Our customers drive road and rail tunnels by drilling and blasting.
They need a rubber-tyred drilling jumbo with three drill booms and a work basket on a boom of its own, for charging the holes.

1. We will build 25 a year. We cut, weld, machine and assemble heavy steelwork. We have no foundry or forge, and our saws and machining beds take lengths up to 6 m.
2. From one set-up it drills arched faces up to 16 m wide and 10 m high, with all holes parallel to the tunnel.
3. In tunnels at least 8.5 m high and wide it also drills bolt holes square to the tunnel, into roof and walls.
4. Each drill makes holes at least 4.6 m deep in one pass, with 25 kN of feed force and at least 20 kW of percussion.
5. It uses the drill steel already on site: T38 shanks with a 40 mm hexagon drive, 35 mm hexagon rods 5,525 mm long, and 48 mm bits with R32 thread.
6. The basket carries 450 kg, reaches the whole face, stays level and has a roof.
7. It travels on diesel, within 3.5 m width, 5.2 m height, 20 m length and 54 t.
8. It drives and stands on 8° ramps, uphill and downhill, also in bends. It turns on a 7 m radius, measured at the middle of the axles, with the rear wheels in the front wheels' tracks.
9. It drills on 1,000 V mains and draws at most 270 kW. The power point may be 80 m behind it, the water point 40 m.
10. While drilling it stands firm, whatever the booms do.
11. The operator sits in a closed cab and can see over the boom mountings to the face.
12. It works in spray, grit and small falling stones. Emergency stops are in reach from cab, basket and both sides.

The designer's answer:

**What the face asks of a boom**

The side booms set the reach. Half of a 16 m face is 8 m, and the roof is at 10 m. I mount their roots 1,150 mm off centre and 2,650 mm up, with ±45° of swing and −30° to 60° of lift. From lift pin to tilt pin a side boom is 5,650 mm long and telescopes by 3,200 mm. The rod lies 1,240 mm off the roll axis, so rolling the feed over adds reach on any side. Sideways that gives 1,150 + 9,500 × sin 45° + 1,240 = 9.1 m. Upward it gives 2,650 + 8,850 × sin 60° + 1,240 = 11.6 m.

A fixed boom of full length would reach as far, but it would make the rig 3.2 m longer on the road and could not come back to the middle of the same face.

**Four booms on a 2.7 m front**

Each boom plate is 730 mm wide with its swing cylinder's swivel. Four in a row need 2,920 mm, and the support is 2,740 mm wide. So the side booms and the basket boom share the upper row, and the centre drill boom is bolted low on the frame's nose, 1,500 mm up. It is shorter, 4,450 mm plus 2,000 mm of stroke.

**Carrying the feed at full reach**

I estimate 2.4 t ahead of the tilt pin, centred 10.5 m from the lift pin with everything run out. That is 247 kNm, plus about 56 kNm for the tubes: 303 kNm. The 200 mm lift cylinder pushes 660 kN at 210 bar on a 620 mm lever, which gives 409 kNm. At 60° the lever falls to 339 mm and the torque to 223 kNm, but the load falls to about 171 kNm.

At the telescope's mouth the inner tube carries about 153 kNm. A 250 × 12.5 square tube sees 181 MPa, and 342 MPa when a side boom's feed also bends it sideways at the widest holes. That is too close to the 355 MPa yield of S355, so the side booms' inner tubes are S690. A 200 × 10 tube would see 353 and 667 MPa, too close even for S690. The outer tube is 300 × 16. At full stroke the bearings are only 695 mm apart, so they carry 220 to 250 kN. The bronze pads are therefore 140 × 200 mm: about 9 MPa, and wide enough to load the tube beside its webs instead of mid-wall.

**Pointing the feed**

Tilt (−60° to 30°) and feed swing (±45°) cancel the boom's lift and swing, which keeps the holes parallel. A bought helical actuator of 32 kNm rolls the feed through 360°. A king post on its housing turns the feed 90° for bolt holes. Tilt needs about 39 kNm to lift the feed, and its cylinder gives at least 44 kNm.

**A 5.3 m stroke on a 7 m beam**

A direct cylinder would be longer than its 5,270 mm stroke when closed, so its rod end could not start at the drill. Instead a 63 mm cylinder with half that stroke moves two sheaves, and ropes double the travel. At 18 MPa it pushes 56 kN, which leaves 28 kN at the drill. The feed extension presses the nose on the rock with 34 kN, more than the drill pushes back.

The ropes are 10 mm on sheaves of 112 mm pitch diameter. That is a tight bend, 11 rope diameters where handbooks ask for about 18, at over a third of an ordinary rope's breaking load. It makes the ropes wear parts, and larger sheaves or stronger rope must be laid out before release.

The beam is extruded 6063 aluminium, about 270 kg. The same section in steel would put another 0.5 t on the boom's tip. Our 6 m limit means a 6,000 mm length with a 1,000 mm tail welded on. Stainless covers protect its V rails, and TPU pads run on them.

**The drill**

The piston weighs about 4.3 kg. At an estimated 11 m/s it strikes with 260 J, and 93 blows a second make 24 kW. An 80 cm³ motor turns the chuck through 17 and 31 teeth: 220 × 31/17 = 401 Nm. A roller thrust bearing behind the chuck takes the feed force. The body is milled from 42CrMo4 blocks held by four tie bolts, so a worn module can be changed alone. Piston and chuck gear are 16MnCr5, hardened and ground.

**Basket boom**

It shares the drill booms' root and tilt cylinder, and has two telescope stages of 2,800 mm. One stage would leave the level pivot at 9.4 m. Two bring it to 12.2 m, with the floor up to 13.6 m high and the pivot 8.8 m to either side. With a loaded basket of about 0.9 t, the middle tube sees about 112 kNm, or 132 MPa.

**Carrier**

Steered front wheels would need jointed drive axles, and the rear wheels would cut the bends. I hinge the frame midway along the 4,300 mm wheelbase, so the rear wheels follow. At 40° the radius is 2,150 / tan 20° = 5.9 m. The rear axle rocks ±6° to keep all wheels down. Each axle gives 77 kNm. An 8° ramp asks for 54 kNm in all.

The booms weigh the front down, so four steel blocks of 863 kg each hang under the tail deck as a counterweight. They are sawn from 400 × 250 mm bar and held by M24 bolts, and the middle ones leave 190 mm free at the bumper's towing hole.

Four jacks of 323 kN each lift the rig for drilling. The front pair slides out 455 mm a side. The cab rises 1,000 mm on two columns, because the operator's eye is at about 3.0 m when it is down and the boom support's top is at 2.94 m.

**Welded steel at 25 a year**

Without castings, frames and links are S355 plate, cut, bored and welded. Welding moves a fork, so each one is measured afterwards and gets shim packs of 1 to 5 mm under its bush flanges, for 0.4 mm of end play. Pivot pins are 80 mm, hardened and ground, in greased bronze bushes. The lift pivot's bushes see about 66 MPa, which is high, so longer bushes must be laid out, and their wear needs watching. Covers are folded sheet.

**Power, oil and hoses**

Three 90 kW electric packs, a water pump and a compressor run on the mains. The 170 kW diesel drives the axles, and can also move jacks and booms. Its fan stands still during drilling, so a plate cooler puts up to 150 kW of the oil's heat into the flushing water. At 330 l/min that warms the water by 6.5 K.

Each boom has its own valve block and control board on the support's back. Angle sensors sit on the booms' swing, lift and wrist pivots. Hoses run through hangers and hang in loops under the telescopes.

**Assembly and service**

The frames are joined first, with axles, jacks, counterweight and engine already in them, then come the other machinery, covers, wheels, support and cab. Each boom is built on a stand and bolted on complete with M24 bolts. Hoses and cables go on last. Telescope play at the tubes' mouths is reset from outside with thicker shims under bolted caps. The engine house's grilles double as hatches.

**Check against the brief**

Changes due before release aren't in the model yet: it still has the side booms' old swing cylinders and levers, the ropes, sheaves, lift bushes, roll actuators and tyres that are found too weak below or above, and no straps for the hose loops of the basket and centre booms.

- **Face, 16 × 10 m:** met in reach, 18.2 × 11.6 m. A face 10 m ahead of the side booms' swing axes suits every position.
- **Bolt holes:** met in motion, missed in force. The feed needs about 7.5 m of clear room. Clearance to the other booms is to be tested. The 34 kN on the nose then acts 1,240 mm off the roll axis. That is 42 kNm against the actuator's 32 kNm. The nose would have to grip the rock with 10 / 2.35 = 4.3 kN under the 6 kN that the drill leaves on it, which is too much to rely on: a stronger actuator is needed. At wall holes, with a side boom's telescope in, the 34 kN acts about 6.9 m ahead of the swing axis, 235 kNm against at most 108 kNm from the swing cylinder. At roof holes it loads the lift cylinder, which must be worked out.
- **Hole depth:** met, 5.1 m.
- **Feed force:** missed at holes more than 3.9 m beside a boom's swing axis, elsewhere to be tested. The 28 kN is before friction in pads and sheaves, which may take more than the 3 kN to spare. Raising the feed pressure from 18 to 21 MPa would give 33 kN, still below the 34 kN on the nose. At the widest holes the 34 kN on the nose acts 6.85 m beside the swing axis. That is 233 kNm against about 50 kNm from the swing cylinder at that angle. The nose's grip on the rock can't hold the rest: 10 m ahead that takes 183 / 10 = 18 kN sideways, and the drill leaves only 34 − 28 = 6 kN on the nose. Even the cylinder's 74 kNm straight ahead and a grip of all 6 kN would hold only (74 + 60) / 34 = 3.9 m. Once the swing is held, the inner tube also bends sideways at the telescope's mouth, which lies about 4 m inside the nose's line: 34 × 4 = 136 kNm. With up to 153 kNm from the weight that makes 181 × 289 / 153 = 342 MPa, half the yield of its S690. Before release the side booms' swing cylinders and levers must be laid out anew to hold 235 kNm, for wall bolt holes too, which may widen the boom plates.
- **Percussion:** 24 kW estimated, to be tested.
- **Drill steel:** met, with a 40 mm hexagon in the chuck and the 5,525 mm rod and 48 mm bit as drawn.
- **Basket:** 450 kg met. Reach is met in motion; passing the drill booms is to be tested. The level cylinder can cancel every lift angle, and the controller makes it do so by the sensors at both pivots: to be tested. The basket turns with its boom.
- **Travel size:** met. Length is about 17.8 m and height 4.66 m at the basket roof. Width is 2.95 m over the jacks and about 3.3 m over the hoses beside the boom posts.
- **Mass:** about 51.5 t by estimate, 3.45 t of it counterweight. The rig must be weighed against the 54 t. Eight tenths rests on the front axle, some 20 t a tyre when straight. At full lock the weight lies about 850 mm toward the inside of the bend, and the rear axle, 1,382 mm to that side, carries 51.45 × 569 / 3,797 = 7.7 t. That puts (51.45 × 2,070 − 7.7 × 2,602) / 2,440 = 35 t on the inner front tyre. A 16.00-25 tyre is made for well under even 20 t, so larger tyres or less weight in front are needed, and tyre and axle ratings must be confirmed for that load before ordering.
- **Ramps:** met by estimate, up to 27° downhill when straight and 18° at full lock, where the rig also stands 14° toward the inside of the bend. Without the counterweight it would tip onto its front jack feet beyond 6° downhill at full lock, with its weight 181 mm behind the front axle and 1,725 mm up. The counterweight then lies 5,970 mm behind that axle. That makes (48 × 181 + 3.45 × 5,970) / 51.45 = 569 mm, at a height of 1,675 mm, and 569 / 1,675 is the tangent of 18.8°. On 8° this leaves 1.9 m/s² for braking, so travel drive and brakes are set to slow the rig there by at most 1.5 m/s², also in an emergency stop: to be tested. To stand there, the spring brakes must hold 54 kNm, which the axles' maker must confirm. Before an uphill ramp the drill booms must be raised, or their hose loops drag at the ramp's foot. The basket boom's lowest loop would have to rise 0.65 m, which would lift the basket roof, further out, by 0.84 m to about 5.5 m, over the height limit. So this boom stays down, with its roof at 4.66 m, and two straps from the cab sling the middles of its loops up to the tubes on the road. The deepest loop, 1.8 m, then hangs as two of about 0.9 m, so it rises 0.9 m, and at most 0.7 m is needed. Each strap has a link that parts at about 300 N, before a hose does, if the boom is run out with the strap still on: to be tested.
- **Turning:** met, 5.9 m.
- **270 kW:** met by a setting. Every motor at full load would add up to 303 kW, so the packs' pumps are limited until each pack draws 75 kW. That leaves 270 − 3 × 75 = 45 kW for the other motors, their losses and the 24 V supply, which need about 33 / 0.9 + 2 = 39 kW. Drilling at that setting is to be tested.
- **Supply distance:** met, with 100 m of cable and about 47 m of water hose.
- **Standing firm:** met for the weight with all booms run out ahead (the 8.1 t ahead of the tilt pins moves by at most 5.6 m on average, 45 t·m, and the inner tubes with what they carry add about 12 t·m, against the 51.45 × 1.94 = 100 t·m behind the front jacks), and to the side by a limit in the controller. All four run out and swung fully to one side would bring the rig's weight within about 60 mm of the jacks' line. So the controller reckons the weight's place from the booms' sensors, takes the basket boom as fully run out, and stops a boom 200 mm before that line: to be tested. That leaves 101 kNm, which one nose's 34 kN on a wall uses up 3 m above the floor, so the limit must count the noses' forces too.
- **View:** met over the support. The view past raised booms is to be tested.
- **Falling stones:** to be tested. The basket roof is only 4 mm sheet, so the blow it stands must be worked out, and ribs added if it is too weak.
- **Spray and grit:** to be tested. The centre boom's lowest hose loop hangs less than 0.2 m above the floor in travel, so it must be slung up as well.
- **Emergency stops:** met, in cab, basket and on both sides.

design.py (build123d, millimetres) builds the pieces and their assembly, and ends with product, the parts list, where each made piece names the folder of its shop programs. Part 1 of 6:

FILE: design.py
"""Three-boom tunnelling jumbo with a basket boom, on a frame-steered carrier.

Sizes run from the floor under the front axle: x forward, y to the rig's left, z up.
"""
import math
from collections import defaultdict, namedtuple
from functools import cache

from build123d import *


# Stock
T_LUG, T_EAR, T_PLATE, T_WEB, T_FLOOR, T_WALL, T_GUARD, T_SHEET = 40, 25, 20, 15, 10, 8, 5, 4
BEND_R = 8
EDGE_BREAK = 0.3  # ground by hand on all cut edges of metal before welding and paint, and drawn on the large plates that hands meet
S355, S235, ALLOY, CASE = "structural steel S355", "mild steel S235", "alloy steel 42CrMo4", "case-hardening steel 16MnCr5"
STAINLESS, BRONZE, ALUMINIUM, EXTRUSION, ACETAL = "stainless steel 304", "phosphor bronze", "aluminium 6061-T6", "aluminium 6063-T6", "acetal (POM)"
RED, DARK, BLACK, PALE, RUBBER = "#c4262e paint", "#3b4048 paint", "#17181b paint", "#d9dadc paint", "black rubber"
RUN_FIT, PRESS_FIT, WELD_GAP, PAD_PLAY = 0.08, 0.06, 0.4, 0.3
CLEAR = {3: 3.4, 4: 4.5, 8: 9, 10: 11, 12: 13.5, 16: 17.5, 20: 22, 24: 26}  # ISO 273 medium
HEX_HEAD = {8: (13, 5.3), 10: (16, 6.4), 12: (18, 7.5), 16: (24, 10), 20: (30, 12.5), 24: (36, 15)}  # ISO 4017
OIL_MPA, FEED_MPA, EXTEND_MPA = 21, 18, 11  # reducing valves set the push of feed and feed extension

# Main pivot: a pin, pegged in a hub by a set screw and greased through it, runs in two flanged bushes of a fork
PIVOT_D, HUB_D, HUB_L, FORK_GAP, FORK_R = 80, 180, 280, 300, 110
BUSH_D, BUSH_FLANGE_D, BUSH_FLANGE_T = 100, 140, 9.8
FORK_Y, PIVOT_L = (FORK_GAP + T_LUG) / 2, FORK_GAP + 2 * T_LUG
PEG_D, PEG_DEPTH, GALLERY_D, GREASE_D, GREASE_Z, NIPPLE_Z, NIPPLE_THREAD = 16.5, 10, 14, 5, 158, 26, 20
SENSOR_HOLES, SENSOR_FOOT, SENSOR_H = [(-68, 0), (68, 0)], 8, 44
FORK_HOLES = [(0, 0, BUSH_D), *[(x, y, 8) for x, y in SENSOR_HOLES]]
BUSH_CLOSURE = 0.05  # a bronze bush is bored larger by what its press fit closes it
BUSH_SHIM_T, BUSH_SHIM_BORE = 3, 100.5  # so much of a pivot bush's flange is a shim, which sets the end play

# Cylinder pivot: a headed pin through two ears, with a DIN 471 circlip
PIN_D, LIFT_PIN_D, LIFT_BUSH_D, PIN_RIM, PIN_HEAD_T, EAR_GAP, EAR_R, LIFT_EAR_R, EYE_W = 50, 70, 80, 7, 8, 80, 55, 75, 77.5
CLIPS, CLIP_SLACK, CLIP_PLAY, PIN_TIP = {PIN_D: (47, 2), LIFT_PIN_D: (67, 2.5)}, 0.15, 0.3, 8  # groove diameter, ring thickness
EAR_Y, PIN_GRIP = (EAR_GAP + T_EAR) / 2, EAR_GAP + 2 * T_EAR
EAR_ON_HUB = math.sqrt(HUB_D ** 2 - EAR_GAP ** 2) / 2
BALL_D, BALL_EYE_W = 100, 44

# Hydraulic cylinders: bore, rod, barrel, closed length, stroke, eye centre to barrel, pin, square guide at the gland
Ram = namedtuple("Ram", "name bore rod barrel closed stroke neck pin guide", defaults=(PIN_D, 0))
RAM_BASE, RAM_PISTON, RAM_GLAND, RAM_THREAD = 50, 50, 50, 42
VALVE_BOX, VALVE_X = (110, 60, 36), 130

# Boom root, from the swing axis at the height of the lift axis; +y is the side of the swing cylinder
SWING_SPAN, LIFT_SPAN, TILT_SPAN, ROLL_SPAN, BOLTING_SPAN = (-45, 45), (-30, 60), (-60, 30), (-180, 180), 90
ROOT_BACK, POST_DROP, POST_WALL, LIFT_X = 200, 640, 25, 250
ROOT_BOLTS = [(y, z) for y in (-150, 150) for z in (-880, -560, -240, 80, 235)] + [(420, -235), (420, 235)]
SWIVEL_AT, SWIVEL_ARM = (-40, 420), 170
LIFT_FOOT, LIFT_TIP, SWING_TIP = (300, -620), (2100, -280), (1900, 330)
LIFT_RAM = Ram("Lift", 200, 100, 230, 1750, 875, 110, LIFT_PIN_D)
SWING_RAM = Ram("Swing", 125, 70, 150, 1620, 800, 100)

# Telescope, from the lift axis
OUTER, INNER, SLIM = (300, 16), (250, 12.5), (200, 10)  # square tubes: size, wall
TUBE_X, TAIL_X, PAD_X, BOOM_WAY_Z = 330, 340, 80, 90
Boom = namedtuple("Boom", "name tube_end tilt_x stroke")
SIDE_BOOM, CENTRE_BOOM = Boom("Side", 4200, 5650, 3200), Boom("Centre", 3000, 4450, 2000)
COLLAR_BACK, COLLAR_FRONT, PLUG_X = 250, 210, 115
PLUG_D, SHIM_T, PLUG_CAP, PLUG_BOLTS, PAD_D, PAD_STEM = 140, 3, 185, [(x, y) for x in (-65, 65) for y in (-65, 65)], 160, 40
PLUG_PLAY, PLUG_H, PAD_STEM_L = 0.6, T_EAR + (OUTER[0] - INNER[0]) / 2 - SHIM_T - PAD_PLAY, 10
WIDE_PAD, WIDE_EDGE = (140, INNER[0] - 4 * INNER[1], 10), 1  # length, width, corner: in the 300 tube, plugs and pads reach to the webs of the 250 one
WIDE_CAP_W, WIDE_BOLTS = 300, [(x, y) for x in (-45, 45) for y in (-125, 125)]
SCRAPER_T, SCRAPER_SQUEEZE, SCRAPER_BOLT = 8, 1, 3
SCRAPER_FACE = COLLAR_FRONT + T_WEB + SCRAPER_T - SCRAPER_SQUEEZE
HANGER_Y, INNER_HANGER_X, ARM_HANGER_Y, CRADLE_HANGER_X, CRADLE_HANGER_Z = 110, -950, 355, 800, 776
WRIST_BACK = 500
SIDE_RAM, CENTRE_RAM = (Ram(f"{b.name} telescope", 110, 80, 130, b.tilt_x - WRIST_BACK - T_EAR - TUBE_X, b.stroke, 0, guide=INNER[0] - 2 * INNER[1] - 2) for b in (SIDE_BOOM, CENTRE_BOOM))

# Wrist, from the tilt axis; +y is the side of its box arm
TILT_FOOT_X, TILT_EAR_DROP, TILT_TIP = -1080, 165, (150, -330)
CROSS_X, ARM_BACK, ARM_IN, ARM_OUT = 400, -760, 240, 470
SLEW_FOOT, SLEW_TIP, YOKE_X, YOKE_W, ROLL_PCD = (-650, 385), (45, 330), 200, 470, 240
TILT_RAM = Ram("Tilt", 125, 63, 150, 860, 525, 95)
SLEW_RAM = Ram("Wrist", 110, 50, 125, 840, 500, 85)

# Roll actuator and king post, from the post's axis on the roll axis
POST_X, ROLL_L, ROLL_TOP, ROLL_FOOT_T, ROLL_NM = 620, 790, 165, 30, 32000
ROLL_BACK = YOKE_X + T_LUG - POST_X
ROLL_FEET = [(x, y) for x in (-150, 0, 150) for y in (-185, 185)]
KING_D, KING_BUSH_D, KING_FLANGE_D, SLEEVE_D, CHAMBER_D = 140, 160, 190, 230, 200
SLEEVE_Z, CHAMBER_Z, CRADLE_Z, BEAM_Z = ROLL_TOP + T_EAR, 320, 650, 860
LEAD_D, LEAD_Z, KING_NIPPLE_Z, KING_Z, KING_BOLTS = 18, 250, 430, CHAMBER_Z - 10, [(-42, 0), (42, 0)]
BOLTING_Z, BOLTING_ARM, BOLTING_FOOT, KEEL_XS, KEEL_Y = 545, 260, (1030, 230), (780, 1115), 105
CRADLE_W, CRADLE_FRONT, CRADLE_HOLDERS = 170, 1165, (-1150, 1150)
EXTEND_FOOT, EXTEND_BOLT_XS, POST_ON_BEAM = (-1280, 750), (1125, 1175), 4970
EXTEND_RAM = Ram("Extension", 63, 50, 76, 2750, 2400, 70)

# Feed, from the underside of the beam's rear end
BEAM_L, BEAM_SEAM, BEAM_H, CHANNEL_Y, WEB_Y, CHANNEL_Z = 7000, 1000, 220, 58, 68, 76
RAIL_TIP, RAIL_HALF, RAIL_ZS, COVER_T, COVER_L = 106, 30, (40, 180), 1.5, 3500
BEAM_BOLTS = [(y, z) for y in (RAIL_HALF - RAIL_TIP, RAIL_TIP - RAIL_HALF) for z in RAIL_ZS]
FEED_LUG_X, FEED_LUG_BOLTS = POST_ON_BEAM + EXTEND_FOOT[0] + EXTEND_RAM.closed, [(x, y) for x in (-120, 120) for y in (-55, 55)]
DRAIN_D, DRAIN_XS = 25, range(700, BEAM_L, 700)
HOLDER_L, HOLDER_H, HOLDER_OUT, HOLDER_BOLT_U, HOLDER_BOLT_XS, PAD_PEGS = 280, 50, 56, 40, (-80, 80), [(-40, 0), (40, 0)]
HOLDER_BOLTS = [(x, side * (RAIL_TIP + HOLDER_BOLT_U)) for x in HOLDER_BOLT_XS for side in (1, -1)]
PAD_SEAT = [(-18, 32), (2, 12), (22, 18)]  # the back of a slide pad and its dovetail, from the rail's tip
SADDLE_Z, SADDLE_W, SADDLE_BOLTS = RAIL_ZS[1] + HOLDER_H, 340, [(-65, 0), (65, 0)]
ROD_Z, FEED_STROKE, DRUM_X, GUIDE_X, GUIDE_AHEAD = 380, 5270, 180, 4220, 122
FEED_RAM, FEED_RAM_Z = Ram("Feed", 63, 45, 74, 0, FEED_STROKE // 2, 0), 144
HEAD_L, HEAD_W, SHEAVE_PITCH, SHEAVE_W, ROPE_D, TERMINAL_L, TERMINAL_OUT = 200, 52, 112, 20, 10, 170, 40
ROPE_Y, TERMINAL_Z, FEED_PORT, FEED_PLUG = (HEAD_W + SHEAVE_W) / 2, 92, (0, 96, 28), (38, 96, CLEAR[16])
DRUM_D, DRUM_BORE, DRUM_PITCH, DRUM_LIFT, DRUM_H, FEED_HOSE_D = 262, PIN_D + 0.3, 270, 16, 230, 32
DRUM_SEAT = DRUM_H + 1  # the acetal drum grows on its axle as the hoses warm it
HOSE_ZS = [ROD_Z + 42 * k for k in range(-2, 3)]
DRUM_GROOVES = [z - SADDLE_Z - T_PLATE - DRUM_LIFT for z in HOSE_ZS]
SHEAVE_D, ROPE_GROOVE, HOSE_GROOVE = SHEAVE_PITCH + 4, ROPE_D / 2 + 0.5, FEED_HOSE_D / 2 + 2
MAST_X, MAST_Y, MAST_BOLTS = 3150, 150, [(x, 0) for x in (-90, -45, 45, 90)]
GUIDE_D, GUIDE_FLANGE_T, GUIDE_BOLTS, NOSE_L, NOSE_CHEEK_Y = 64, 10, [(-48, 0), (48, 0)], 175, 118
ROCK_PAD_L, ROCK_PAD_BOLTS, SPACER_D, SPACER_L, SPACER_FLANGE_T = 100, [(0, -62), (0, 62)], 19, 18, 3

# Rock drill, from the rod's axis at the back of its body
DRILL_X, CARRIAGE_X, CARRIAGE_HOLDERS = 685, 370, (-250, 250)
DRILL_FOOT = SADDLE_Z + T_PLATE - ROD_Z
MODULE_L, MODULE_W, MODULE_TOP, DRILL_R, BAR_R = 200, 140, 70, 20, 8
GEARBOX_X, GEARBOX_L, GEARBOX_W, GEARBOX_TOP, GEAR_ROOM = 2 * MODULE_L, 120, 220, 190, 70
GEAR_X, GEAR_W, GEAR_MODULE, CHUCK_TEETH, PINION_TEETH, BACKLASH = 460, 50, 5, 31, 17, 0.3
PINION_Z = GEAR_MODULE * (CHUCK_TEETH + PINION_TEETH) / 2
GEAR_ROOMS = [GEAR_MODULE * (teeth + 2) + 7 for teeth in (CHUCK_TEETH, PINION_TEETH)]
COVER_X = GEARBOX_X + GEARBOX_L
TIE_RODS = [(y, z) for y in (-48, 48) for z in (-62, 44)]
GEARBOX_BOLTS = [(y, z) for y in (-80, 80) for z in (-95, 155)]
DRILL_BOLTS = [(x, y) for x in (60, GEARBOX_X + 25) for y in (-32, 32)]
MOTOR_BOLTS, MOTOR_PILOT, MOTOR_SHAFT, KEY_W, KEY_TO = [(-66, 0), (66, 0)], 60, 25, 8, 15.8
PISTON_D, PISTON_FIT, LAND_D, LAND_L, BLOW, OVERRUN, BORE_L, RELIEF_D = 38, 0.06, 48, 80, 40, 4, 35, 42
CHAMBER_L = LAND_L + BLOW + OVERRUN
LAND_END = MODULE_L + CHAMBER_L / 2 - OVERRUN  # as the piston strikes the shank
PORT_D, PORT_X, LEAK_D, LEAK_X = 14, CHAMBER_L / 2 - 3, 9, 106  # either side of the modules' joint
SPIGOT_D, SPIGOT_L, SPIGOT_FIT, RING_CORD, RING_SEAT, THRUST_SEAT = 60, 40, 0.04, 3, (68, 2.3), 6
CHUCK_BACK, CHUCK_FRONT, CHUCK_HEX, STOP_RING_D, STOP_RING_L = 40, 50, 40, 56, 20
THRUST_BORE, THRUST_D, THRUST_H, THRUST_WASHER, CHUCK_LIP = 40, 68, 19, 5, 4  # roller thrust bearing 81208
THRUST_X = GEAR_X - CHUCK_BACK - THRUST_H
ANVIL_X, BACK_COVER_T = GEAR_X - CHUCK_BACK + STOP_RING_L + 0.2, 55
FLUSH_L, FLUSH_D, FLUSH_BORE, FLUSH_PCD, SEAL_D, SEAL_L = 140, 110, 46, 146, 52, 10
FLUSH_X = COVER_X + T_LUG + T_FLOOR + FLUSH_L / 2
MANIFOLD_T, MANIFOLD_BOLTS, ACCUMULATOR_XS = 60, [(x, z) for x in (-122, 122) for z in (-22, 22)], (MODULE_L - 55, MODULE_L + 55)
SHANK_D, SHANK_END, COUPLING_L, ROD_L, ROD_HEX, BIT_D, BIT_THREAD, BIT_L = 38, 900, 190, 5525, 35, 48, 70, 120  # T38 - H35 - R32 drill steel

# Basket boom, from its lift axis, and basket, from its level pivot
BASKET_LIFT_SPAN, LEVEL_SPAN, STAGE_STROKE, MIDDLE_END, LEVEL_X = (-25, 60), (-60, 25), 2800, 4800, 6600
MIDDLE_X, SLIM_X = 375, 385
STAGE_X, STAGE_LUG_X, STAGE_Z, MIDDLE_HANGER_X = 1300, 4490, 275, 4510
STAGE_GUSSET_L, STAGE_GUSSET_Y = 250, 40
STAGE_RAM = Ram("First stage", 100, 70, 120, STAGE_LUG_X - STAGE_X, STAGE_STROKE, 0)
SLIM_RAM = Ram("Second stage", 100, 70, 120, LEVEL_X - WRIST_BACK - T_EAR - MIDDLE_X, STAGE_STROKE, 0, guide=SLIM[0] - 2 * SLIM[1] - 2)
BASKET_Z, BASKET_BACK, BASKET_L, BASKET_W, ROOF_POST_L = 380, -450, 1450, 800, 2480
BASKET_MID, BASKET_DECK = BASKET_BACK + BASKET_L / 2, BASKET_Z + T_FLOOR
ROOF_POST, ROOF_POST_Y = (80, 5), 330
RAIL_D, RAIL_WALL, RAIL_R, RAIL_FRONT, RAIL_PITCH, UPRIGHT_D = 34, 3, 120, 960, 550, 30
UPRIGHTS = [(x, side * y) for x, y in ((40, ROOF_POST_Y), (440, ROOF_POST_Y), (810, ROOF_POST_Y), (RAIL_FRONT, 180)) for side in (1, -1)]
BASKET_SIDE = [(376, 0), (376, 50), (BASKET_W / 2, 150), (378, 340)]
BASKET_ROOF = [(-BASKET_W / 2, -55), (-BASKET_W / 2, 0), (BASKET_W / 2, 0), (BASKET_W / 2, -55)]
PANEL_Z, PANEL_BOLTS, BASKET_LAMP, LAMP_STUD, LAMP_GLAND = 900, [(-80, 0), (80, 0)], (0, 1150), 32, (48, 18)  # a lamp's cable entries: radius, height

# Wheels and axles
WHEELBASE, TRACK, AXLE_Z, TYRE_W, RIM_D, TREAD_BARS = 4300, 2440, 770, 440, 635, 22
HUB_FACE, RIM_DISC_T, WHEEL_PCD, WHEEL_BOLTS = 20, 20, 420, 10
AXLE_BEAM, AXLE_PAD_Z, AXLE_PAD_T, AXLE_BOLTS = (240, 260), 150, 35, [(x, y) for x in (-175, 175) for y in (-65, 65)]
ROCK_Z, ROCK_ANGLE, NOTCH_X = 1080, 6, 235
TRAVEL_MOTOR_X, TRAVEL_PUMP_X, CRANK_Z = 620, 1020, 330

# Frames
HINGE_X, HINGE_GAP, HINGE_ZS, STEER_SPAN = -WHEELBASE / 2, 400, (670, 1310), (-40, 40)
STEER_Z, BELLY_Z, DECK_Z = sum(HINGE_ZS) / 2, HINGE_ZS[0] - PIVOT_L / 2, HINGE_ZS[1] + PIVOT_L / 2
FRAME_IN, FRAME_LOW = 450, BELLY_Z + T_LUG
FRAME_OUT, FRAME_MID = FRAME_IN + T_LUG, FRAME_IN + T_LUG / 2
FRONT_BACK, FRONT_END, REAR_FRONT = HINGE_X + HINGE_GAP, 320, HINGE_X - HINGE_GAP - T_EAR
STEER_FOOT, STEER_TIP = (HINGE_X + 1080, FRAME_IN - TILT_EAR_DROP), (HINGE_X - 60, 330)
REAR_DECK_Z, BODY_Y, HOOD_FRONT, HOOD_STEP, HOOD_BACK = 1720, 1370, -3300, -5400, -6650
REAR_TOP, TAIL_Z, TAIL_END, TRAY_Z = REAR_DECK_Z - T_PLATE, 1100, -7790, 1320
TANK_WAY, HINGE_WAY, SERVICE_WAY, TAIL_WAY, STOP_WAY, JACK_WAY_Z = (-3360, 720), (220, 1590), (375, 1590), (100, 1450), (-5300, 600), 1645  # where hoses pass the frame
LARGE_WAY, TANK_GLAND, BOOM_WAY, SMALL_WAY = (130, 120, T_EAR), (80, 52, T_PLATE), (60, 50, T_EAR), (40, 24, T_FLOOR)  # grommets: hole, bore, length
SUCTION_WAYS, SUCTION_GLAND = [(-3350, 1130), (-3350, 550), (-3215, 1140)], (100, 76, T_PLATE)  # one for each power pack
FILLER_AT, FILLER_D, FILTER_AT, FILTER_D, FILTER_BOLTS = (-3130, 1030), 80, (-3300, 900), 120, [(0, -80), (0, 80)]  # oil is in the left tank, diesel in the right
CARRIER_VALVE, EARTH_DECK, EARTH_BULKHEAD, EARTH_FRONT = (-6100, 1150), (-3175, 150), (0, 1620), (-2040, 100)
NOSE_CORNER, TANK_BACK, SKIRT_FRONT, SKIRT_Z = (-2650, 820), -3420, -5180, 650

# Boom support and the booms' places
SUPPORT_FRONT, SUPPORT_BACK, SUPPORT_Y, SUPPORT_LOW, SUPPORT_TOP = -90, -350, 1370, 1720, 2940
SUPPORT_BASE, KNEE_Y, KNEE_H = DECK_Z + T_LUG, 440, 500
SUPPORT_BOLTS = [(SUPPORT_BACK - 40, y) for y in range(-405, 406, 90)] + [(FRONT_END - 70, y) for y in (-360, 360)]
SIDE_ROOT_Y, TOP_ROOT_Z, CENTRE_ROOT_Z = 1150, 2650, 1500
VALVE_Y, VALVE_ZS, VALVE_BOLTS, VALVE_DEPTH = 1130, (1930, 2170), [(-175, 0), (175, 0)], 220
BOX_YS, BOX_Z, BOX_SIZE, BOX_BOLTS, LID_T = (1040, 1220), 2420, (200, 140, 45), [(x, y) for x in (-88, 88) for y in (-58, 58)], 3
BOARD_SIZE, BOARD_Z, BOARD_SCREWS, BOX_PLUGS = (150, 90, 1.6), 14, [(x, y) for x in (-69, 69) for y in (-38, 38)], [(-22, 30), (22, 30)]
GASKET_T = 3  # the lid squeezes it by a fifth
BOX_POCKETS = [(BOARD_SIZE[0] + 22, BOARD_SIZE[1] + 22, 15, BOX_SIZE[2] - 0.8 * GASKET_T), (BOARD_SIZE[0] + 10, BOARD_SIZE[1] + 10, 9, BOARD_Z),
               (BOARD_SIZE[0] - 24, BOARD_SIZE[1] + 10, 9, BOARD_Z - 7)]  # length, width, corner, floor
VALVE_COVER = [(SUPPORT_BACK - T_SHEET / 2, 2640), (SUPPORT_BACK - T_SHEET / 2, 2560), (SUPPORT_BACK - 280, 2560), (SUPPORT_BACK - 440, 2380), (SUPPORT_BACK - 440, 1850)]
VALVE_COVER_W, VALVE_COVER_BOLTS = 460, [(-160, 2610), (160, 2610)]

# Fenders, steps and jacks
FENDER = [(-850, -370), (-520, 0), (520, 0), (850, -370)]
FENDER_W, FENDER_BRACKETS = 500, (-490, 250)
STEP_XS, TREAD, TREADS = (FRONT_BACK + 30, -1050), [(-110, -45), (-110, 0), (110, 0), (110, -45)], ((1300, 470), (1280, 850), (1200, 1230))
JACK_TUBE, BEAM_TUBE, JACK_X, JACK_Y, JACK_BEAM_Z, JACK_LOW, JACK_TOP, JACK_PORT = INNER, (250, 16), 1080, 1350, 510, 380, 1600, (-55, 0, 30)
GIRDER_L, GIRDER_W, GIRDER_IN, JACK_BEAM_L, BEAM_RAM_X, FOOT_D, FOOT_H = 2440, 320, BEAM_TUBE[0] / 2 + 1, 1200, 200, 220, 60
GIRDER_PLAY = 6  # of a jack beam between the welded webs
GIRDER_OUT, GIRDER_TOP = (BEAM_TUBE[0] + GIRDER_PLAY) / 2 + T_WEB, JACK_BEAM_Z + GIRDER_IN + T_EAR
REAR_JACK = (-5600, 1100, 900)
JACK_RAM = Ram("Jack", 140, 110, 165, 1320, 450, 0, guide=JACK_TUBE[0] - 2 * JACK_TUBE[1] - 1)
BEAM_RAM = Ram("Jack beam", 63, 36, 76, 800, 455, 0)
LAMP_POST_Y, LAMP_POST_H = 1080, 580

# Cabin, from the back of its floor
CAB_X, CAB_Z, CAB_RAISED, CAB_Y, CAB_H = -1780, 1750, 200, 880, 1940
CAB_SIDE_L, CAB_L, CAB_NOSE_Y, CAB_BELT, CAB_HEAD = 1130, 1400, 450, 950, 1760
CAB_TOP, GLASS_T, GLASS_LAP = CAB_H - T_FLOOR, 8, 18
CORNER_L, SCREEN_L = math.hypot(CAB_L - CAB_SIDE_L, CAB_Y - CAB_NOSE_Y), math.hypot(CAB_L - CAB_SIDE_L, CAB_TOP - CAB_BELT)
DOOR_X0, DOOR_X1, DOOR_SILL, DOOR_HINGE, DOOR_HINGE_L, DOOR_OPEN, DOOR_HANDLE = 80, 740, 80, (40, 14, 920), 1200, 90, (670, 820)
LOCK_BOLTS, SPINDLE_L, TONGUE_L = [(0, -40), (0, 40)], 2 * T_WALL + 0.2, DOOR_X1 - DOOR_HANDLE[0] + 20
MAST_BACK, COLUMN_Y, COLUMN_L, CAB_LUG_ZS = -120, 250, 1950, (80, 600)
MAST_HOLES = [(CAB_X + MAST_BACK, y) for y in (-COLUMN_Y, 0, COLUMN_Y)]
CAB_RAM = Ram("Cabin", 63, 36, 76, 1400, 1000, 0)
LIGHT_BAR_X, LAMP_Z, ROOF_LAMP_YS, SIDE_LAMP_XS = 1210, 1860, (-750, -330, -110, 110, 330, 750), (300, 850)
SEAT_X, CONSOLE_X, FLOOR_BOLTS = 410, 1080, [(0, -130), (0, 130)]

# Machinery and covers of the rear frame
ENGINE_X, ENGINE_BOLTS = -4520, [(x, y) for x in (-400, 400) for y in (-370, 370)]
RADIATOR_X, FOOT_T, UNIT_BOLTS = -5250, 22, [(x, y) for x in (-60, 60) for y in (-380, 380)]
PACK_BOLTS = [(x, y) for x in (-230, 230) for y in (-285, 285)]
PACKS = [(-4600, 900, 0), (-4600, -900, 0), (-6290, -300, 90)]  # x, y, heading
DECK_UNITS = {"Compressor": (-5720, 870), "Water pump": (-5720, -870), "Battery": (-5760, 0)}
COOLER_AT, COOLER_SIZE, COOLER_BOLTS = (-5330, -940), (180, 460, 420), [(x, y) for x in (-60, 60) for y in (-270, 270)]
CABINET_X, CABINET_BOLTS = -2940, [(x, y) for x in (-150, 150) for y in (-690, 690)]
HOOD_H, LOW_HOOD_H, HOOD_R, HOOD_FOOT, NOSE_H = 800, 660, 180, 70, 740
HOOD_BOLT_Y = BODY_Y + 45
GRILLE, GRILLE_BOLTS, GRILLE_Z = (560, 330), [(-260, 0), (260, 0)], 205
HOOD_GRILLES, LOW_HOOD_GRILLES, SKIRT_GRILLE_Z = (-680, 0, 680), (-305, 305), 1420
CHEEK_END, NOSE_BOLT_IN, NOSE_BOLT_XS = (HOOD_FRONT + 4, 1300), 45, (-250, 250)
CHEEK_L = math.dist(CHEEK_END, NOSE_CORNER)
NOSE_WALL = [(HOOD_FOOT, T_SHEET / 2), (T_SHEET / 2, T_SHEET / 2), (T_SHEET / 2, NOSE_H)]
TANK_WALL = [(NOSE_CORNER[0], FRAME_OUT), (*NOSE_CORNER, 150), (HOOD_FRONT + 60, BODY_Y, 150), (TANK_BACK, BODY_Y)]
CHOCK_AT, CHOCK_BOLTS, SIDE_STOP = (-5950, 860), [(-200, 0), (200, 0)], (-5300, 1130)
REEL_X, REEL_Z, REEL_D, REEL_STAND_Y, REEL_Y, REEL_W, REEL_DRUM = -7240, 1700, 1100, 230, 300, 560, (508, 6)
REEL_DRIVE_PCD, REEL_HUB_PCD = 250, 110
BALLAST, BALLAST_BOLTS = (1100, 400, 250), [(x, y) for x in (-330, 330) for y in (-100, 100)]
BALLAST_AT = [(-7050, -225), (-7050, 225), (-7230, -710), (-7230, 710)]  # between the side plates, clear of the towing hole, and outside them

Pose = namedtuple("Pose", "swing lift pitch extension sag")
POSES = {"right": Pose(1.5, -2, -1.5, 560, 1450), "left": Pose(-1.5, -9, -1.5, 0, 600), "centre": Pose(-6.5, -5, 0, 0, 600), "basket": Pose(1, -7.5, 0, 0, 0)}

# Hoses and cables
WATER_HOSE_D, BUNDLE_D, MAINS_D, SUPPLY_D, TWIN_D, POWER_D, LOOM_D, LOOP_FLOOR = 64, 52, 48, 42, 24, 30, 8, 100
SUCTION_D = SUCTION_GLAND[1]  # bore 63
WRAP, BLUE, EARTH = "#73787a rubber", "#2c4f8a rubber", "green plastic"  # the bundles' spiral guard, water and air hose, earth wire
BOX_LEADS = [(0, (-44, 29)), (0, (-8, 29)), (0, (35, 29)), (1, (38, -33))]  # socket, and the middle of a header on the board
SLOTS = [(40, 40), (40, -40), (-40, -40), (-40, 40), (20, 0), (-20, 0)]  # in a hanger: outward, up
STAGE_SAG, LOOM_SAG = STAGE_STROKE / 2 + 150, 360  # of the basket boom's loops, and of the sensor bus ahead of a lift pivot
MANIFOLD_X, MANIFOLD_Z, MANIFOLD_SIZE, WRIST_MANIFOLD_BOLTS = -370, 120 + T_WEB / 2, (160, 160, 70), [(0, -100), (0, 100)]


# ==== Sketches and shared shapes
PIECES = {}
Eye = namedtuple("Eye", "x y r")  # an outline wraps round this circle
BOTH = (1, -1)
ON = (Align.CENTER, Align.CENTER, Align.MIN)
UNDER = (Align.CENTER, Align.CENTER, Align.MAX)


def made(name, material=S355, finish=RED, **more):
    """Lists a piece that the shop makes."""
    PIECES[name] = {"folder": name.lower().replace(" ", "_"), "material": material, "finish": finish, **more}
    return cache


def bought(name, article, finish=None, kg=None, **more):
    """Lists a standard part or a unit that is sold as such."""
    PIECES[name] = {"bought": article, **({"finish": finish, "material": "steel"} if finish else {}), **({"grams": kg * 1000} if kg else {}), **more}
    return cache


def tapped(d, mouths, way, depth, male=False, pitch=None):
    """The threads of a bought unit."""
    pitch = pitch or {8: 1.25, 10: 1.5, 12: 1.75, 16: 2, 20: 2.5, 24: 3}[d]
    return [{"male": male, "d": d, "pitch": pitch, "from": list(m), "to": list(Vector(m) + Vector(way) * depth)} for m in mouths]


def ring(diameter, count, first=0):
    return [(diameter / 2 * math.cos(a), diameter / 2 * math.sin(a)) for a in (math.radians(first + 360 * k / count) for k in range(count))]


def grid(xs, ys):
    return [(x, y) for x in xs for y in ys]


def sized(points, size):
    """Points with a third figure: a hole's diameter, a corner's radius or a height."""
    return [(x, y, size) for x, y in points]


def rect(x0, y0, x1, y1, r=0):
    return sized([(x0, y0), (x1, y0), (x1, y1), (x0, y1)], r)


def centred(w, h, r=0, x=0, y=0):
    return rect(x - w / 2, y - h / 2, x + w / 2, y + h / 2, r)


def mirror_x(half):
    """An outline from its half at +x."""
    return [*half, *[(-c[0], *c[1:]) for c in reversed(half)]]


def mirror_y(half):
    """An outline from its half at +y."""
    return [*half, *[(c[0], -c[1], *c[2:]) for c in reversed(half)]]


def outline(corners, holes=(), windows=()):
    """A flat shape. Corners are (x, y), (x, y, radius) or an Eye; holes are (x, y, diameter); windows are lists of corners."""
    if sum(a[0] * b[1] - a[1] * b[0] for a, b in zip(corners, [*corners[1:], corners[0]])) < 0:
        corners = corners[::-1]
    spots, circles, sides = [Vector(c[0], c[1]) for c in corners], [], []
    for k, (corner, spot) in enumerate(zip(corners, spots)):
        r = corner[2] if len(corner) > 2 else 0
        if r and not isinstance(corner, Eye):
            back, on = (spots[k - 1] - spot).normalized(), (spots[(k + 1) % len(spots)] - spot).normalized()
            turn = on.cross(back).Z
            spot, r = spot + (back + on) * (r / abs(turn)), math.copysign(r, turn)
        circles.append((spot, r))
    for (a, ra), (b, rb) in zip(circles, [*circles[1:], circles[0]]):
        heading = math.atan2((b - a).Y, (b - a).X) - math.asin((rb - ra) / (b - a).length)
        out = Vector(math.sin(heading), -math.cos(heading))
        sides.append((a + out * ra, b + out * rb))
    with BuildSketch() as s:
        with BuildLine():
            for (a, b), (c, _) in zip(sides, [*sides[1:], sides[0]]):
                Line(a, b)
                if (c - b).length > 1e-6:
                    TangentArc(b, c, tangent=(b - a).normalized())
        make_face()
        for d in {h[2] for h in holes}:
            with Locations(*[h[:2] for h in holes if h[2] == d]):
                Circle(d / 2, mode=Mode.SUBTRACT)
        for window in windows:
            add(outline(window), mode=Mode.SUBTRACT)
    return s.sketch


def half_section(profile):
    """The (radius, z) outline of a round piece, standing on its axis."""
    return Plane.XZ * outline(profile)


def sleeve(outer, bore, z0, z1, edge=1):
    """The half section of a plain ring with all edges chamfered."""
    r, b = outer / 2, bore / 2
    return half_section([(b + edge, z0), (r - edge, z0), (r, z0 + edge), (r, z1 - edge), (r - edge, z1), (b + edge, z1), (b, z1 - edge), (b, z0 + edge)])


def flanged(bore, outer, length, flange, thick):
    """The half section of a flanged bush: flange above z = 0, lead-in chamfers at the other end and in the bore."""
    b, r, f = bore / 2, outer / 2, flange / 2
    return half_section([(b + 1, -length), (r - 1, -length), (r, 2 - length), (r, 0), (f, 0), (f, thick), (b + 1, thick), (b, thick - 1), (b, 1 - length)])


def box_section(size, wall):
    """A square hollow section, EN 10210."""
    return outline(centred(size, size, 2 * wall), windows=[centred(size - 2 * wall, size - 2 * wall, wall)])


def folded(line, t, r=BEND_R):
    """The section of a folded sheet round its middle line; a third figure on a corner is that bend's inside radius."""
    spots, faces = [Vector(c[0], c[1]) for c in line], {1: [], -1: []}
    ways = [(b - a).normalized() for a, b in zip(spots, spots[1:])]
    for corner, spot, a, b in zip(line, spots, [ways[0], *ways], [*ways, ways[-1]]):
        left, turn = Vector(0, 0, 1).cross(a + b) / (1 + a.dot(b)), a.cross(b).Z
        inside = corner[2] if len(corner) > 2 else r
        for side, face in faces.items():
            at = spot + left * (side * t / 2)
            face.append((at.X, at.Y, 0 if abs(turn) < 1e-9 else inside + t * (turn * side < 0)))
    return outline(faces[-1] + faces[1][::-1])


def cut_edges(plate):
    """The edges of a plate's outline and windows, on both faces."""
    faces = plate.faces().sort_by(Axis.Z)
    return [edge for face in (faces[0], faces[-1]) for wire in face.wires() if len(wire.edges()) > 1 for edge in wire.edges()]


def along_x(x, y=0, z=0):
    """Stands a round feature or a plate across the x axis: its own x, y, z lie along y, z, x."""
    return Location(Plane((x, y, z), (0, 1, 0), (1, 0, 0)))


def along_y(x, y, z):
    """Stands a round feature or a plate upright and lengthwise: its own x, y, z lie along x, z, -y."""
    return Pos(x, y, z) * Rot(90, 0, 0)


def facing(at, way, x_way=None):
    """A place whose z points the given way."""
    return Location(Plane(at, x_way or ((0, 1, 0) if abs(Vector(way).X) > 0.9 else (1, 0, 0)), way))


def hex_bolt(d, length):
    flats, head = HEX_HEAD[d]
    with BuildPart() as p:
        with BuildSketch():
            RegularPolygon(flats / 2, 6, major_radius=False)
        extrude(amount=head)
        Cylinder(d / 2, length, align=UNDER)
    return p.part


def ram_article(ram):
    return f"hydraulic cylinder {ram.bore}/{ram.rod} x {ram.stroke}, 210 bar, with counterbalance valve" + " and stroke sensor" * (ram in (SIDE_RAM, CENTRE_RAM, EXTEND_RAM))


def push(ram, mpa=OIL_MPA):
    return mpa * math.pi * ram.bore ** 2 / 4


def pull(ram):
    return OIL_MPA * math.pi * (ram.bore ** 2 - ram.rod ** 2) / 4


def valve_top(ram):
    return Vector(ram.neck + VALVE_X, 0, ram.barrel / 2 + VALVE_BOX[2] - 10)


def barrel_of(ram, finish=RED):
    return dict(article=ram_article(ram), finish=finish, threads=[] if ram.neck else tapped(24, [(0, 0, 0)], (1, 0, 0), RAM_THREAD))


def rod_of(ram):
    return dict(article=ram_article(ram), finish="chrome", threads=[] if ram.neck else tapped(24, [(0, 0, 0)], (-1, 0, 0), RAM_THREAD))


def barrel(ram, eye_w=EYE_W, ball=False):
    """A cylinder's barrel along +x from its eye, or from its tapped base if it has no neck."""
    r, length = ram.barrel / 2, RAM_BASE + RAM_PISTON + ram.stroke + RAM_GLAND
    gland, eye_r = length - RAM_GLAND, 70 if ball else max(42, 0.4 * ram.bore)
    with BuildPart() as p:
        revolve(along_x(ram.neck) * half_section([(0, 0), (r - 8, 0), (r, 8), (r, gland - 20), (r + 5, gland - 15), (r + 5, length - 5), (r, length), (ram.rod / 2 + 0.1, length),
                                                  (ram.rod / 2 + 0.1, gland), (ram.bore / 2, gland), (ram.bore / 2, RAM_BASE), (0, RAM_BASE)]), Axis.X)
        with Locations(valve_top(ram)):
            Box(*VALVE_BOX[:2], VALVE_BOX[2] - 5, align=UNDER)
        if ram.neck:
            extrude(Plane.XZ * outline([Eye(0, 0, eye_r), (ram.neck + 10, -0.6 * r), (ram.neck + 10, 0.6 * r)]), amount=min(eye_w, r) / 2, both=True)
            Cylinder(eye_r + 1, eye_w, rotation=(90, 0, 0))
            Cylinder(ram.pin / 2, eye_w, rotation=(90, 0, 0), mode=Mode.SUBTRACT)
        else:
            Cylinder(12, RAM_THREAD, rotation=(0, 90, 0), align=ON, mode=Mode.SUBTRACT)
        if ram.guide:
            extrude(along_x(ram.neck + length) * outline(centred(ram.guide, ram.guide, 60), [(0, 0, ram.bore)]), amount=-30)
        if ball:
            Sphere(BALL_D / 2, rotation=(90, 0, 0), mode=Mode.SUBTRACT)
    return p.part


def piston_rod(ram):
    """A cylinder's rod and piston along -x from its eye or its tapped end."""
    r, tail = ram.rod / 2, ram.neck + RAM_BASE - ram.closed
    tip = -(40 + r) if ram.neck else 0
    with BuildPart() as p:
        revolve(outline([(tail, 0), (tail, ram.bore / 2 - 0.1), (tail + RAM_PISTON, ram.bore / 2 - 0.1), (tail + RAM_PISTON, r), (tip, r), (tip, 0)]), Axis.X)
        if ram.neck:
            eye_r = max(42, 0.4 * ram.bore)
            extrude(Plane.XZ * outline([Eye(0, 0, eye_r), (tip - 5, 0.65 * r), (tip - 5, -0.65 * r)]), amount=0.65 * r, both=True)
            Cylinder(eye_r + 1, EYE_W, rotation=(90, 0, 0))
            Cylinder(ram.pin / 2, EYE_W, rotation=(90, 0, 0), mode=Mode.SUBTRACT)
        else:
            Cylinder(12, RAM_THREAD, rotation=(0, 90, 0), align=UNDER, mode=Mode.SUBTRACT)
    return p.part


def clip_end(z, d=PIN_D):
    """The end of a shaft beyond a face at z, with its DIN 471 groove."""
    r, z, floor, width = (d - RUN_FIT) / 2, z + CLIP_PLAY, CLIPS[d][0] / 2, CLIPS[d][1] + CLIP_SLACK
    return [(r, z), (floor, z), (floor, z + width), (r, z + width), (r, z + PIN_TIP - 1), (r - 1, z + PIN_TIP), (0, z + PIN_TIP)]


def headed_pin(grip, d=PIN_D):
    r, head = (d - RUN_FIT) / 2, d / 2 + PIN_RIM
    with BuildPart() as p:
        revolve(half_section([(0, -PIN_HEAD_T), (head - 1, -PIN_HEAD_T), (head, 1 - PIN_HEAD_T), (head, 0), (r, 0), *clip_end(grip, d)]))
    return p.part


def circlip(d):
    groove, thick = CLIPS[d]
    with BuildPart() as p:
        Cylinder(d / 2 + 5, thick, align=ON)
        Hole(groove / 2)
        Box(d, 5, thick, align=(Align.MIN, Align.CENTER, Align.MIN), mode=Mode.SUBTRACT)
    return p.part


def hex_nut(d, height, collar=0):
    with BuildPart() as p:
        with BuildSketch():
            RegularPolygon(HEX_HEAD[d][0] / 2, 6, major_radius=False)
        extrude(amount=height)
        Cylinder(0.47 * HEX_HEAD[d][0], height + collar, align=ON)
        Hole(d / 2)
    return p.part


def grub(d, length):
    with BuildPart() as p:
        Cylinder(d / 2, length, align=UNDER)
    return p.part


def pivot_section():
    r, end = (PIVOT_D - RUN_FIT) / 2, PIVOT_L / 2 - 1
    return half_section(mirror_y([(0, end), (r - 1, end), (r, end - 2)]))


def grease_way(r, z):
    """The hole for a nipple, along x through a round wall of outer radius r."""
    with BuildPart() as p:
        with Locations(along_x(r, 0, z)):
            Cylinder(5, NIPPLE_THREAD, align=UNDER)
            Cylinder(4.25, r, align=UNDER)
    return p.part


def box_tube(section, length, pads=False):
    """A square tube along z, with holes for four wear pads at its tail."""
    with BuildPart() as p:
        extrude(box_section(*section), amount=length)
        if pads:
            with Locations(along_x(0, 0, PAD_X), along_y(0, 0, PAD_X)):
                Cylinder(PAD_STEM / 2, section[0], mode=Mode.SUBTRACT)
    return p.part


def collar_plate(size, holes, windows=()):
    """One of the four plates round a tube's mouth; each laps the edge of the next."""
    with BuildPart() as p:
        extrude(outline(rect(-COLLAR_BACK - PLUG_X, -size / 2, COLLAR_FRONT - PLUG_X, size / 2 + T_EAR), holes, windows), amount=T_EAR / 2, both=True)
    return p.part


def scraper_bolts(size):
    return ring(size + 2 * SCRAPER_BOLT, 4)


def mouth_plate(size):
    with BuildPart() as p:
        extrude(outline(centred(size + 50, size + 50, 12), sized(scraper_bolts(size), 8), [centred(size - 24, size - 24, 20)]), amount=T_WEB / 2, both=True)
    return p.part


def scraper(size, inner, t=SCRAPER_T, gap=-0.5):
    """The rubber that wipes an inner tube or, with a gap, the frame that clamps it."""
    with BuildPart() as p:
        extrude(outline(centred(size + 40, size + 40, 12), sized(scraper_bolts(size), CLEAR[8]), [centred(inner[0] + 2 * gap, inner[0] + 2 * gap, 2 * inner[1] + gap)]), amount=t / 2, both=True)
    return p.part


def hanger_xs(boom):
    return 1150, boom.tube_end - 900


def inner_length(boom):
    return boom.tilt_x - WRIST_BACK - T_EAR - TAIL_X


def beam_section():
    """Outline and hollow of the feed beam: four V rails, and a channel for the feed cylinder."""
    half, root = [(WEB_Y - 2, 0), (WEB_Y, 2)], RAIL_TIP - RAIL_HALF
    for z in RAIL_ZS:
        flank = [(WEB_Y, RAIL_HALF - root + WEB_Y), (root - 1.5, RAIL_HALF - 1.5), (root + 1.5, RAIL_HALF - 1.5), (RAIL_TIP - 1.5, 1.5)]
        half += [(y, z - v) for y, v in mirror_y(flank)]
    half += [(WEB_Y, BEAM_H - 2), (WEB_Y - 2, BEAM_H), (CHANNEL_Y, BEAM_H), (CHANNEL_Y, CHANNEL_Z + 4), (CHANNEL_Y - 4, CHANNEL_Z)]
    return mirror_x(half), mirror_x([(34, 12), (42, 20), (42, 58), (34, 66)])


def beam_length(start, end):
    """A length of the feed beam with its drain holes, and the threads at the beam's end."""
    skin, hollow = beam_section()
    with BuildPart() as p:
        extrude(along_x(start) * outline(skin, windows=[hollow]), amount=end - start)
        with Locations(along_x(BEAM_L if start else 0)), Locations(*BEAM_BOLTS):
            Cylinder(8, 2 * 46, mode=Mode.SUBTRACT)
        with Locations(*[along_y(x, 0, BEAM_H / 2) for x in DRAIN_XS if start < x < end]):
            Cylinder(DRAIN_D / 2, 2 * WEB_Y, mode=Mode.SUBTRACT)
    return p.part


def holder_section():
    return mirror_y([*PAD_SEAT[::-1], (-18, HOLDER_H - 8), (-10, HOLDER_H), (HOLDER_OUT, HOLDER_H)])


def pad_section():
    return [(2.5, 0), *mirror_y([(-23.5, 26), *PAD_SEAT])]


def cover_line():
    tip, corner = COVER_T / math.sqrt(2), RAIL_HALF + COVER_T / math.sqrt(2)
    return [(2 - RAIL_HALF, 2 - corner), (tip, 0), (2 - RAIL_HALF, corner - 2)]


def gear_outline(teeth):
    """Involute teeth of 20 degrees with rounded roots, one of them on +x."""
    pitch = GEAR_MODULE * teeth / 2
    base, root, tip = pitch * math.cos(math.radians(20)), pitch - 1.25 * GEAR_MODULE, pitch + GEAR_MODULE

    def involute(r):
        return math.tan(math.acos(base / r)) - math.acos(base / r)

    def spot(tooth, side, r, wider=0):
        angle = 2 * math.pi * tooth / teeth + side * ((math.pi * GEAR_MODULE / 2 - BACKLASH) / 2 / pitch + involute(pitch) - involute(max(r, base)) + wider / r)
        return r * math.cos(angle), r * math.sin(angle)

    with BuildSketch() as s:
        with BuildLine():
            for k in range(teeth):
                for side in BOTH:
                    Spline(*[spot(k, side, base + (tip - base) * (j / 5) ** 1.5) for j in range(6)])
                    Spline(spot(k, side, root, 0.3 * GEAR_MODULE), spot(k, side, root + 0.1 * GEAR_MODULE, 0.15 * GEAR_MODULE), spot(k, side, root + 0.2 * GEAR_MODULE, 0.08 * GEAR_MODULE), spot(k, side, base))
                RadiusArc(spot(k, -1, tip), spot(k, 1, tip), -tip)
                RadiusArc(spot(k, 1, root, 0.3 * GEAR_MODULE), spot(k + 1, -1, root, 0.3 * GEAR_MODULE), -root)
        make_face()
    return s.sketch


def chuck_blank(rim=GEAR_MODULE * (CHUCK_TEETH + 2) / 2):
    """The half section of the chuck before its teeth and hexagon are cut."""
    r, seat, bore, back, front = (PIVOT_D - RUN_FIT) / 2, STOP_RING_D / 2, CHUCK_HEX / 2 - 0.25, -CHUCK_BACK, GEAR_W + CHUCK_FRONT - 1
    return half_section([(seat, back), (THRUST_D / 2, back), (THRUST_D / 2, back - CHUCK_LIP), (r - 1, back - CHUCK_LIP), (r, back - CHUCK_LIP + 1), (r, 0), (rim, 0), (rim, GEAR_W), (r, GEAR_W), (r, front - 1), (r - 1, front), (seat, front),
                         (seat, front - STOP_RING_L), (bore, front - STOP_RING_L), (bore, back + STOP_RING_L), (seat, back + STOP_RING_L)])


def drill_module(way):
    """A block of the percussion body, from the modules' joint forward (1) or back (-1): half of the piston's chamber, its bearing, a leak gallery and a seal's seat."""
    steps = [(SPIGOT_D, 0, SPIGOT_L / 2 + 0.5), (LAND_D, 0, CHAMBER_L / 2), (PISTON_D + 3, 0, CHAMBER_L / 2 + 2), (RELIEF_D, CHAMBER_L / 2 + BORE_L, MODULE_L), (SEAL_D, MODULE_L - SEAL_L - THRUST_SEAT * (way > 0), MODULE_L)]
    with BuildPart() as p:
        extrude(Plane.YZ * outline(rect(-MODULE_W / 2, DRILL_FOOT, MODULE_W / 2, MODULE_TOP, BAR_R), [(0, 0, PISTON_D), *sized(TIE_RODS, CLEAR[16])]), amount=way * MODULE_L)
        for d, start, end in steps:
            with Locations(along_x(way * (start + end) / 2)):
                Cylinder(d / 2, end - start, mode=Mode.SUBTRACT)
        with Locations(along_y(0, MODULE_W / 2, 0)):
            for d, x in ((PORT_D, PORT_X), (LEAK_D, LEAK_X)):
                with Locations((way * x, 0)):
                    Cylinder(d / 2, MODULE_W / 2, align=ON, mode=Mode.SUBTRACT)
            with Locations(*[bolt for bolt in MANIFOLD_BOLTS if bolt[0] * way > 0]):
                Cylinder(6, 28, align=ON, mode=Mode.SUBTRACT)
    return p.part


def coped_tube(*rails):
    """An upright whose ends are notched to the rails at these heights."""
    with BuildPart() as p:
        Cylinder(UPRIGHT_D / 2, RAIL_PITCH, align=ON)
        Hole(UPRIGHT_D / 2 - RAIL_WALL)
        with Locations(*[along_x(0, 0, z) for z in rails]):
            Cylinder(RAIL_D / 2, RAIL_D, mode=Mode.SUBTRACT)
    return p.part


def axle_housing(motor):
    """What the two axles share: beam, differential, brakes, spindles, and the travel motor ahead (1) or behind (-1)."""
    with BuildPart() as p:
        extrude(Plane.XZ * outline(centred(*AXLE_BEAM, 30)), amount=890, both=True)
        revolve(outline(mirror_y([(0, 170), (120, 170), (190, 70)])), Axis.Y)
        revolve(outline([(motor * x, r) for x, r in ((0, 0), (0, 125), (380, 125), (380, 105), (TRAVEL_MOTOR_X - 20, 105), (TRAVEL_MOTOR_X, 85), (TRAVEL_MOTOR_X, 0))]), Axis.X)
        for side in BOTH:
            revolve(outline([(r, side * y) for r, y in ((0, 880), (200, 880), (200, TRACK / 2 - 180.2), (100, TRACK / 2 - 180.2), (100, TRACK / 2), (0, TRACK / 2))]), Axis.Y)
    return p.part


def hinge_holes():
    return [(HINGE_X, 0, BUSH_D), *sized(MAST_HOLES, 70)]


def steer_holes():
    return [(STEER_FOOT[0], side * STEER_FOOT[1], 120) for side in BOTH]


def support_outline():
    return mirror_x([(FRAME_OUT - 20, SUPPORT_BASE), (880, SUPPORT_LOW, 100), (SUPPORT_Y, SUPPORT_LOW, 30), (SUPPORT_Y, SUPPORT_TOP, 40)])


def root_holes(y, z, hand):
    return [(y + hand * u, z + v, 24) for u, v in ROOT_BOLTS]


def hood_line(height):
    wall = BODY_Y - T_SHEET / 2
    return [(BODY_Y + HOOD_FOOT, T_SHEET / 2), (wall, T_SHEET / 2), (wall, height - T_SHEET / 2, HOOD_R), (0, height - T_SHEET / 2)]


def hood_inside(height):
    return mirror_x([(BODY_Y - T_SHEET, 0), (BODY_Y - T_SHEET, height - T_SHEET, HOOD_R)])


def vented_panel(line, length, grilles, bolt_at, bolts):
    """A folded cover along z, with openings for grilles in its wall and bolt holes in its foot."""
    with BuildPart() as p:
        extrude(folded(line, T_SHEET), amount=length / 2, both=True)
        with BuildSketch(*[Plane((line[1][0], GRILLE_Z, z), (0, 0, 1), (1, 0, 0)) for z in grilles]):
            RectangleRounded(GRILLE[0] - 80, GRILLE[1] - 50, 20)
            with Locations(*GRILLE_BOLTS):
                Circle(CLEAR[8] / 2)
        extrude(amount=T_SHEET, both=True, mode=Mode.SUBTRACT)
        with Locations(*[along_y(bolt_at, 0, z) for z in bolts]):
            Cylinder(CLEAR[10] / 2, 3 * T_SHEET, mode=Mode.SUBTRACT)
    return p.part


def nose_walls():
    """The places of the nose cover's front and cheeks: x points out, y up."""
    places = [Location(Plane((NOSE_CORNER[0], 0, REAR_DECK_Z), (1, 0, 0), (0, -1, 0)))]
    for side in BOTH:
        a, b = Vector(NOSE_CORNER[0], side * NOSE_CORNER[1], REAR_DECK_Z), Vector(CHEEK_END[0], side * CHEEK_END[1], REAR_DECK_Z)
        run = (a - b) * side
        places.append(Location(Plane((a + b) / 2, Vector(0, 0, 1).cross(run), run)))
    return places


def hood_bolts(front, back, spots):
    return grid([(front + back) / 2 + x for x in spots], (-HOOD_BOLT_Y, HOOD_BOLT_Y))


def nose_bolts():
    return [tuple((wall * Pos(NOSE_BOLT_IN, 0, z)).position)[:2] for wall in nose_walls() for z in NOSE_BOLT_XS]


def moved(points, x, y, heading=0):
    return [tuple((Pos(x, y) * Rot(0, 0, heading) * Pos(u, v)).position)[:2] for u, v in points]


def unit_foot(length):
    return outline(centred(length, 2 * UNIT_BOLTS[1][1] + 60, 10), sized(UNIT_BOLTS, CLEAR[16]))


def grommet(hole, bore, length):
    with BuildPart() as p:
        revolve(flanged(bore, hole + 1, length, hole + 14, 4))
    return p.part


def pane(window):
    """Glass that laps over a window's edge."""
    with BuildPart() as p:
        with BuildSketch():
            add(outline(window))
            offset(amount=GLASS_LAP)
        extrude(amount=GLASS_T / 2, both=True)
    return p.part


SCREEN_WINDOW = mirror_x([(CAB_NOSE_Y - 30, 55, 40), (CAB_Y - 125, SCREEN_L - 165, 40)])
SIDE_WINDOW = rect(DOOR_X1 + 75, CAB_BELT, CAB_SIDE_L - 55, CAB_HEAD, 40)
DOOR_WINDOW = rect(DOOR_X0 + 50, CAB_BELT, DOOR_X1 - 40, CAB_HEAD - 40, 40)
CORNER_WINDOW = [(50, CAB_BELT + 20, 30), (435, CAB_BELT + 20, 30), (50, 1715, 20)]
REAR_WINDOW = rect(-700, 1320, 700, CAB_HEAD, 40)


# ==== Pivots and fasteners


@made("Hub")
def make_hub():
    with BuildPart() as p:
        revolve(sleeve(HUB_D, PIVOT_D, -HUB_L / 2, HUB_L / 2))
        Cylinder(8, HUB_D / 2, rotation=(0, 90, 0), align=ON, mode=Mode.SUBTRACT)
        add(grease_way(HUB_D / 2, NIPPLE_Z), mode=Mode.SUBTRACT)
    return p.part

@made("Pivot pin", ALLOY, "steel")
def make_pivot_pin():
    with BuildPart() as p:
        revolve(pivot_section())
        Hole(GALLERY_D / 2)
        with Locations(*[(0, 0, side * PIVOT_L / 2) for side in BOTH]):
            Cylinder(8, 50, mode=Mode.SUBTRACT)
        with Locations(*[along_x(0, 0, z) for z in (-GREASE_Z, NIPPLE_Z, GREASE_Z)]):
            Cylinder(GREASE_D / 2, PIVOT_D, align=ON, mode=Mode.SUBTRACT)
        with Locations(along_x(PIVOT_D / 2 - PEG_DEPTH)):
            Cylinder(PEG_D / 2, PEG_DEPTH, align=ON, mode=Mode.SUBTRACT)
    return p.part


@made("Pivot bush", BRONZE, "bronze")
def make_pivot_bush():
    with BuildPart() as p:
        revolve(flanged(PIVOT_D + BUSH_CLOSURE, BUSH_D + PRESS_FIT, T_LUG + 1, BUSH_FLANGE_D, BUSH_FLANGE_T - BUSH_SHIM_T))
    return p.part


@bought("Bush shim", "steel shim pack 100.5 x 140, made up from 1 to 5 thick in steps of 0.1", "steel")
def make_bush_shim():  # made up to suit the fork or housing as measured, for 0.2 of play at each end of what turns in it
    with BuildPart() as p:
        Cylinder(BUSH_FLANGE_D / 2, BUSH_SHIM_T, align=ON)
        Hole(BUSH_SHIM_BORE / 2)
    return p.part


@made("Cylinder pin", ALLOY, "zinc steel")
def make_cylinder_pin():
    return headed_pin(PIN_GRIP)


@made("Lift pin", ALLOY, "zinc steel")
def make_lift_pin():
    return headed_pin(PIN_GRIP, LIFT_PIN_D)


@bought("Lift bush", "hardened steel bush 70 x 80 x 25", "steel")
def make_lift_bush():
    with BuildPart() as p:
        revolve(sleeve(LIFT_BUSH_D + PRESS_FIT, LIFT_PIN_D, -T_EAR / 2, T_EAR / 2))
    return p.part


@bought("Circlip", "retaining clip DIN 471, 50 x 2", "blackened steel", material="spring steel", flexible=True)
def make_circlip():
    return circlip(PIN_D)


@bought("Large circlip", "retaining clip DIN 471, 70 x 2.5", "blackened steel", material="spring steel", flexible=True)
def make_large_circlip():
    return circlip(LIFT_PIN_D)


@bought("Angle sensor", "contactless angle sensor, CANopen, 24 V 1 W, IP67, M12 plug", RED, 1.2)
def make_angle_sensor():
    with BuildPart() as p:
        revolve(half_section([(0, 0), (82, 0), (82, SENSOR_FOOT), (54, SENSOR_FOOT), (52, SENSOR_H - 10, 6), (7, SENSOR_H - 10), (7, SENSOR_H), (0, SENSOR_H)]))
        with Locations(*SENSOR_HOLES):
            Hole(CLEAR[8] / 2)
    return p.part


@bought("Set screw", "ISO4026 M16x60")
def make_set_screw():
    return grub(16, 60)


@bought("Gallery plug", "ISO4026 M16x20")
def make_gallery_plug():
    return grub(16, 20)


@bought("Sensor magnet", "screw plug M16 with position magnet", "steel", threads=tapped(16, [(0, 0, 0)], (0, 0, -1), 20, True))
def make_sensor_magnet():
    return grub(16, 20)


@bought("Grease nipple", "grease nipple DIN 71412 A, M10", "zinc steel", threads=tapped(10, [(0, 0, 0)], (0, 0, -1), 10, True))
def make_grease_nipple():
    with BuildPart() as p:
        revolve(half_section([(0, -10), (5, -10), (5, 0), (5.5, 0), (5.5, 4), (2.4, 5), (2.4, 7), (3.25, 8), (2, 10), (0, 10)]))
    return p.part


@bought("Bolt M24x80", "ISO4017 M24x80")
def make_bolt_m24x80():
    return hex_bolt(24, 80)


@bought("Bolt M24x60", "ISO4017 M24x60")
def make_bolt_m24x60():
    return hex_bolt(24, 60)


@bought("Bolt M20x55", "ISO4017 M20x55")
def make_bolt_m20x55():
    return hex_bolt(20, 55)


@bought("Bolt M16x60", "ISO4017 M16x60")
def make_bolt_m16x60():
    return hex_bolt(16, 60)


@bought("Bolt M16x50", "ISO4017 M16x50")
def make_bolt_m16x50():
    return hex_bolt(16, 50)


@bought("Bolt M16x40", "ISO4017 M16x40")
def make_bolt_m16x40():
    return hex_bolt(16, 40)
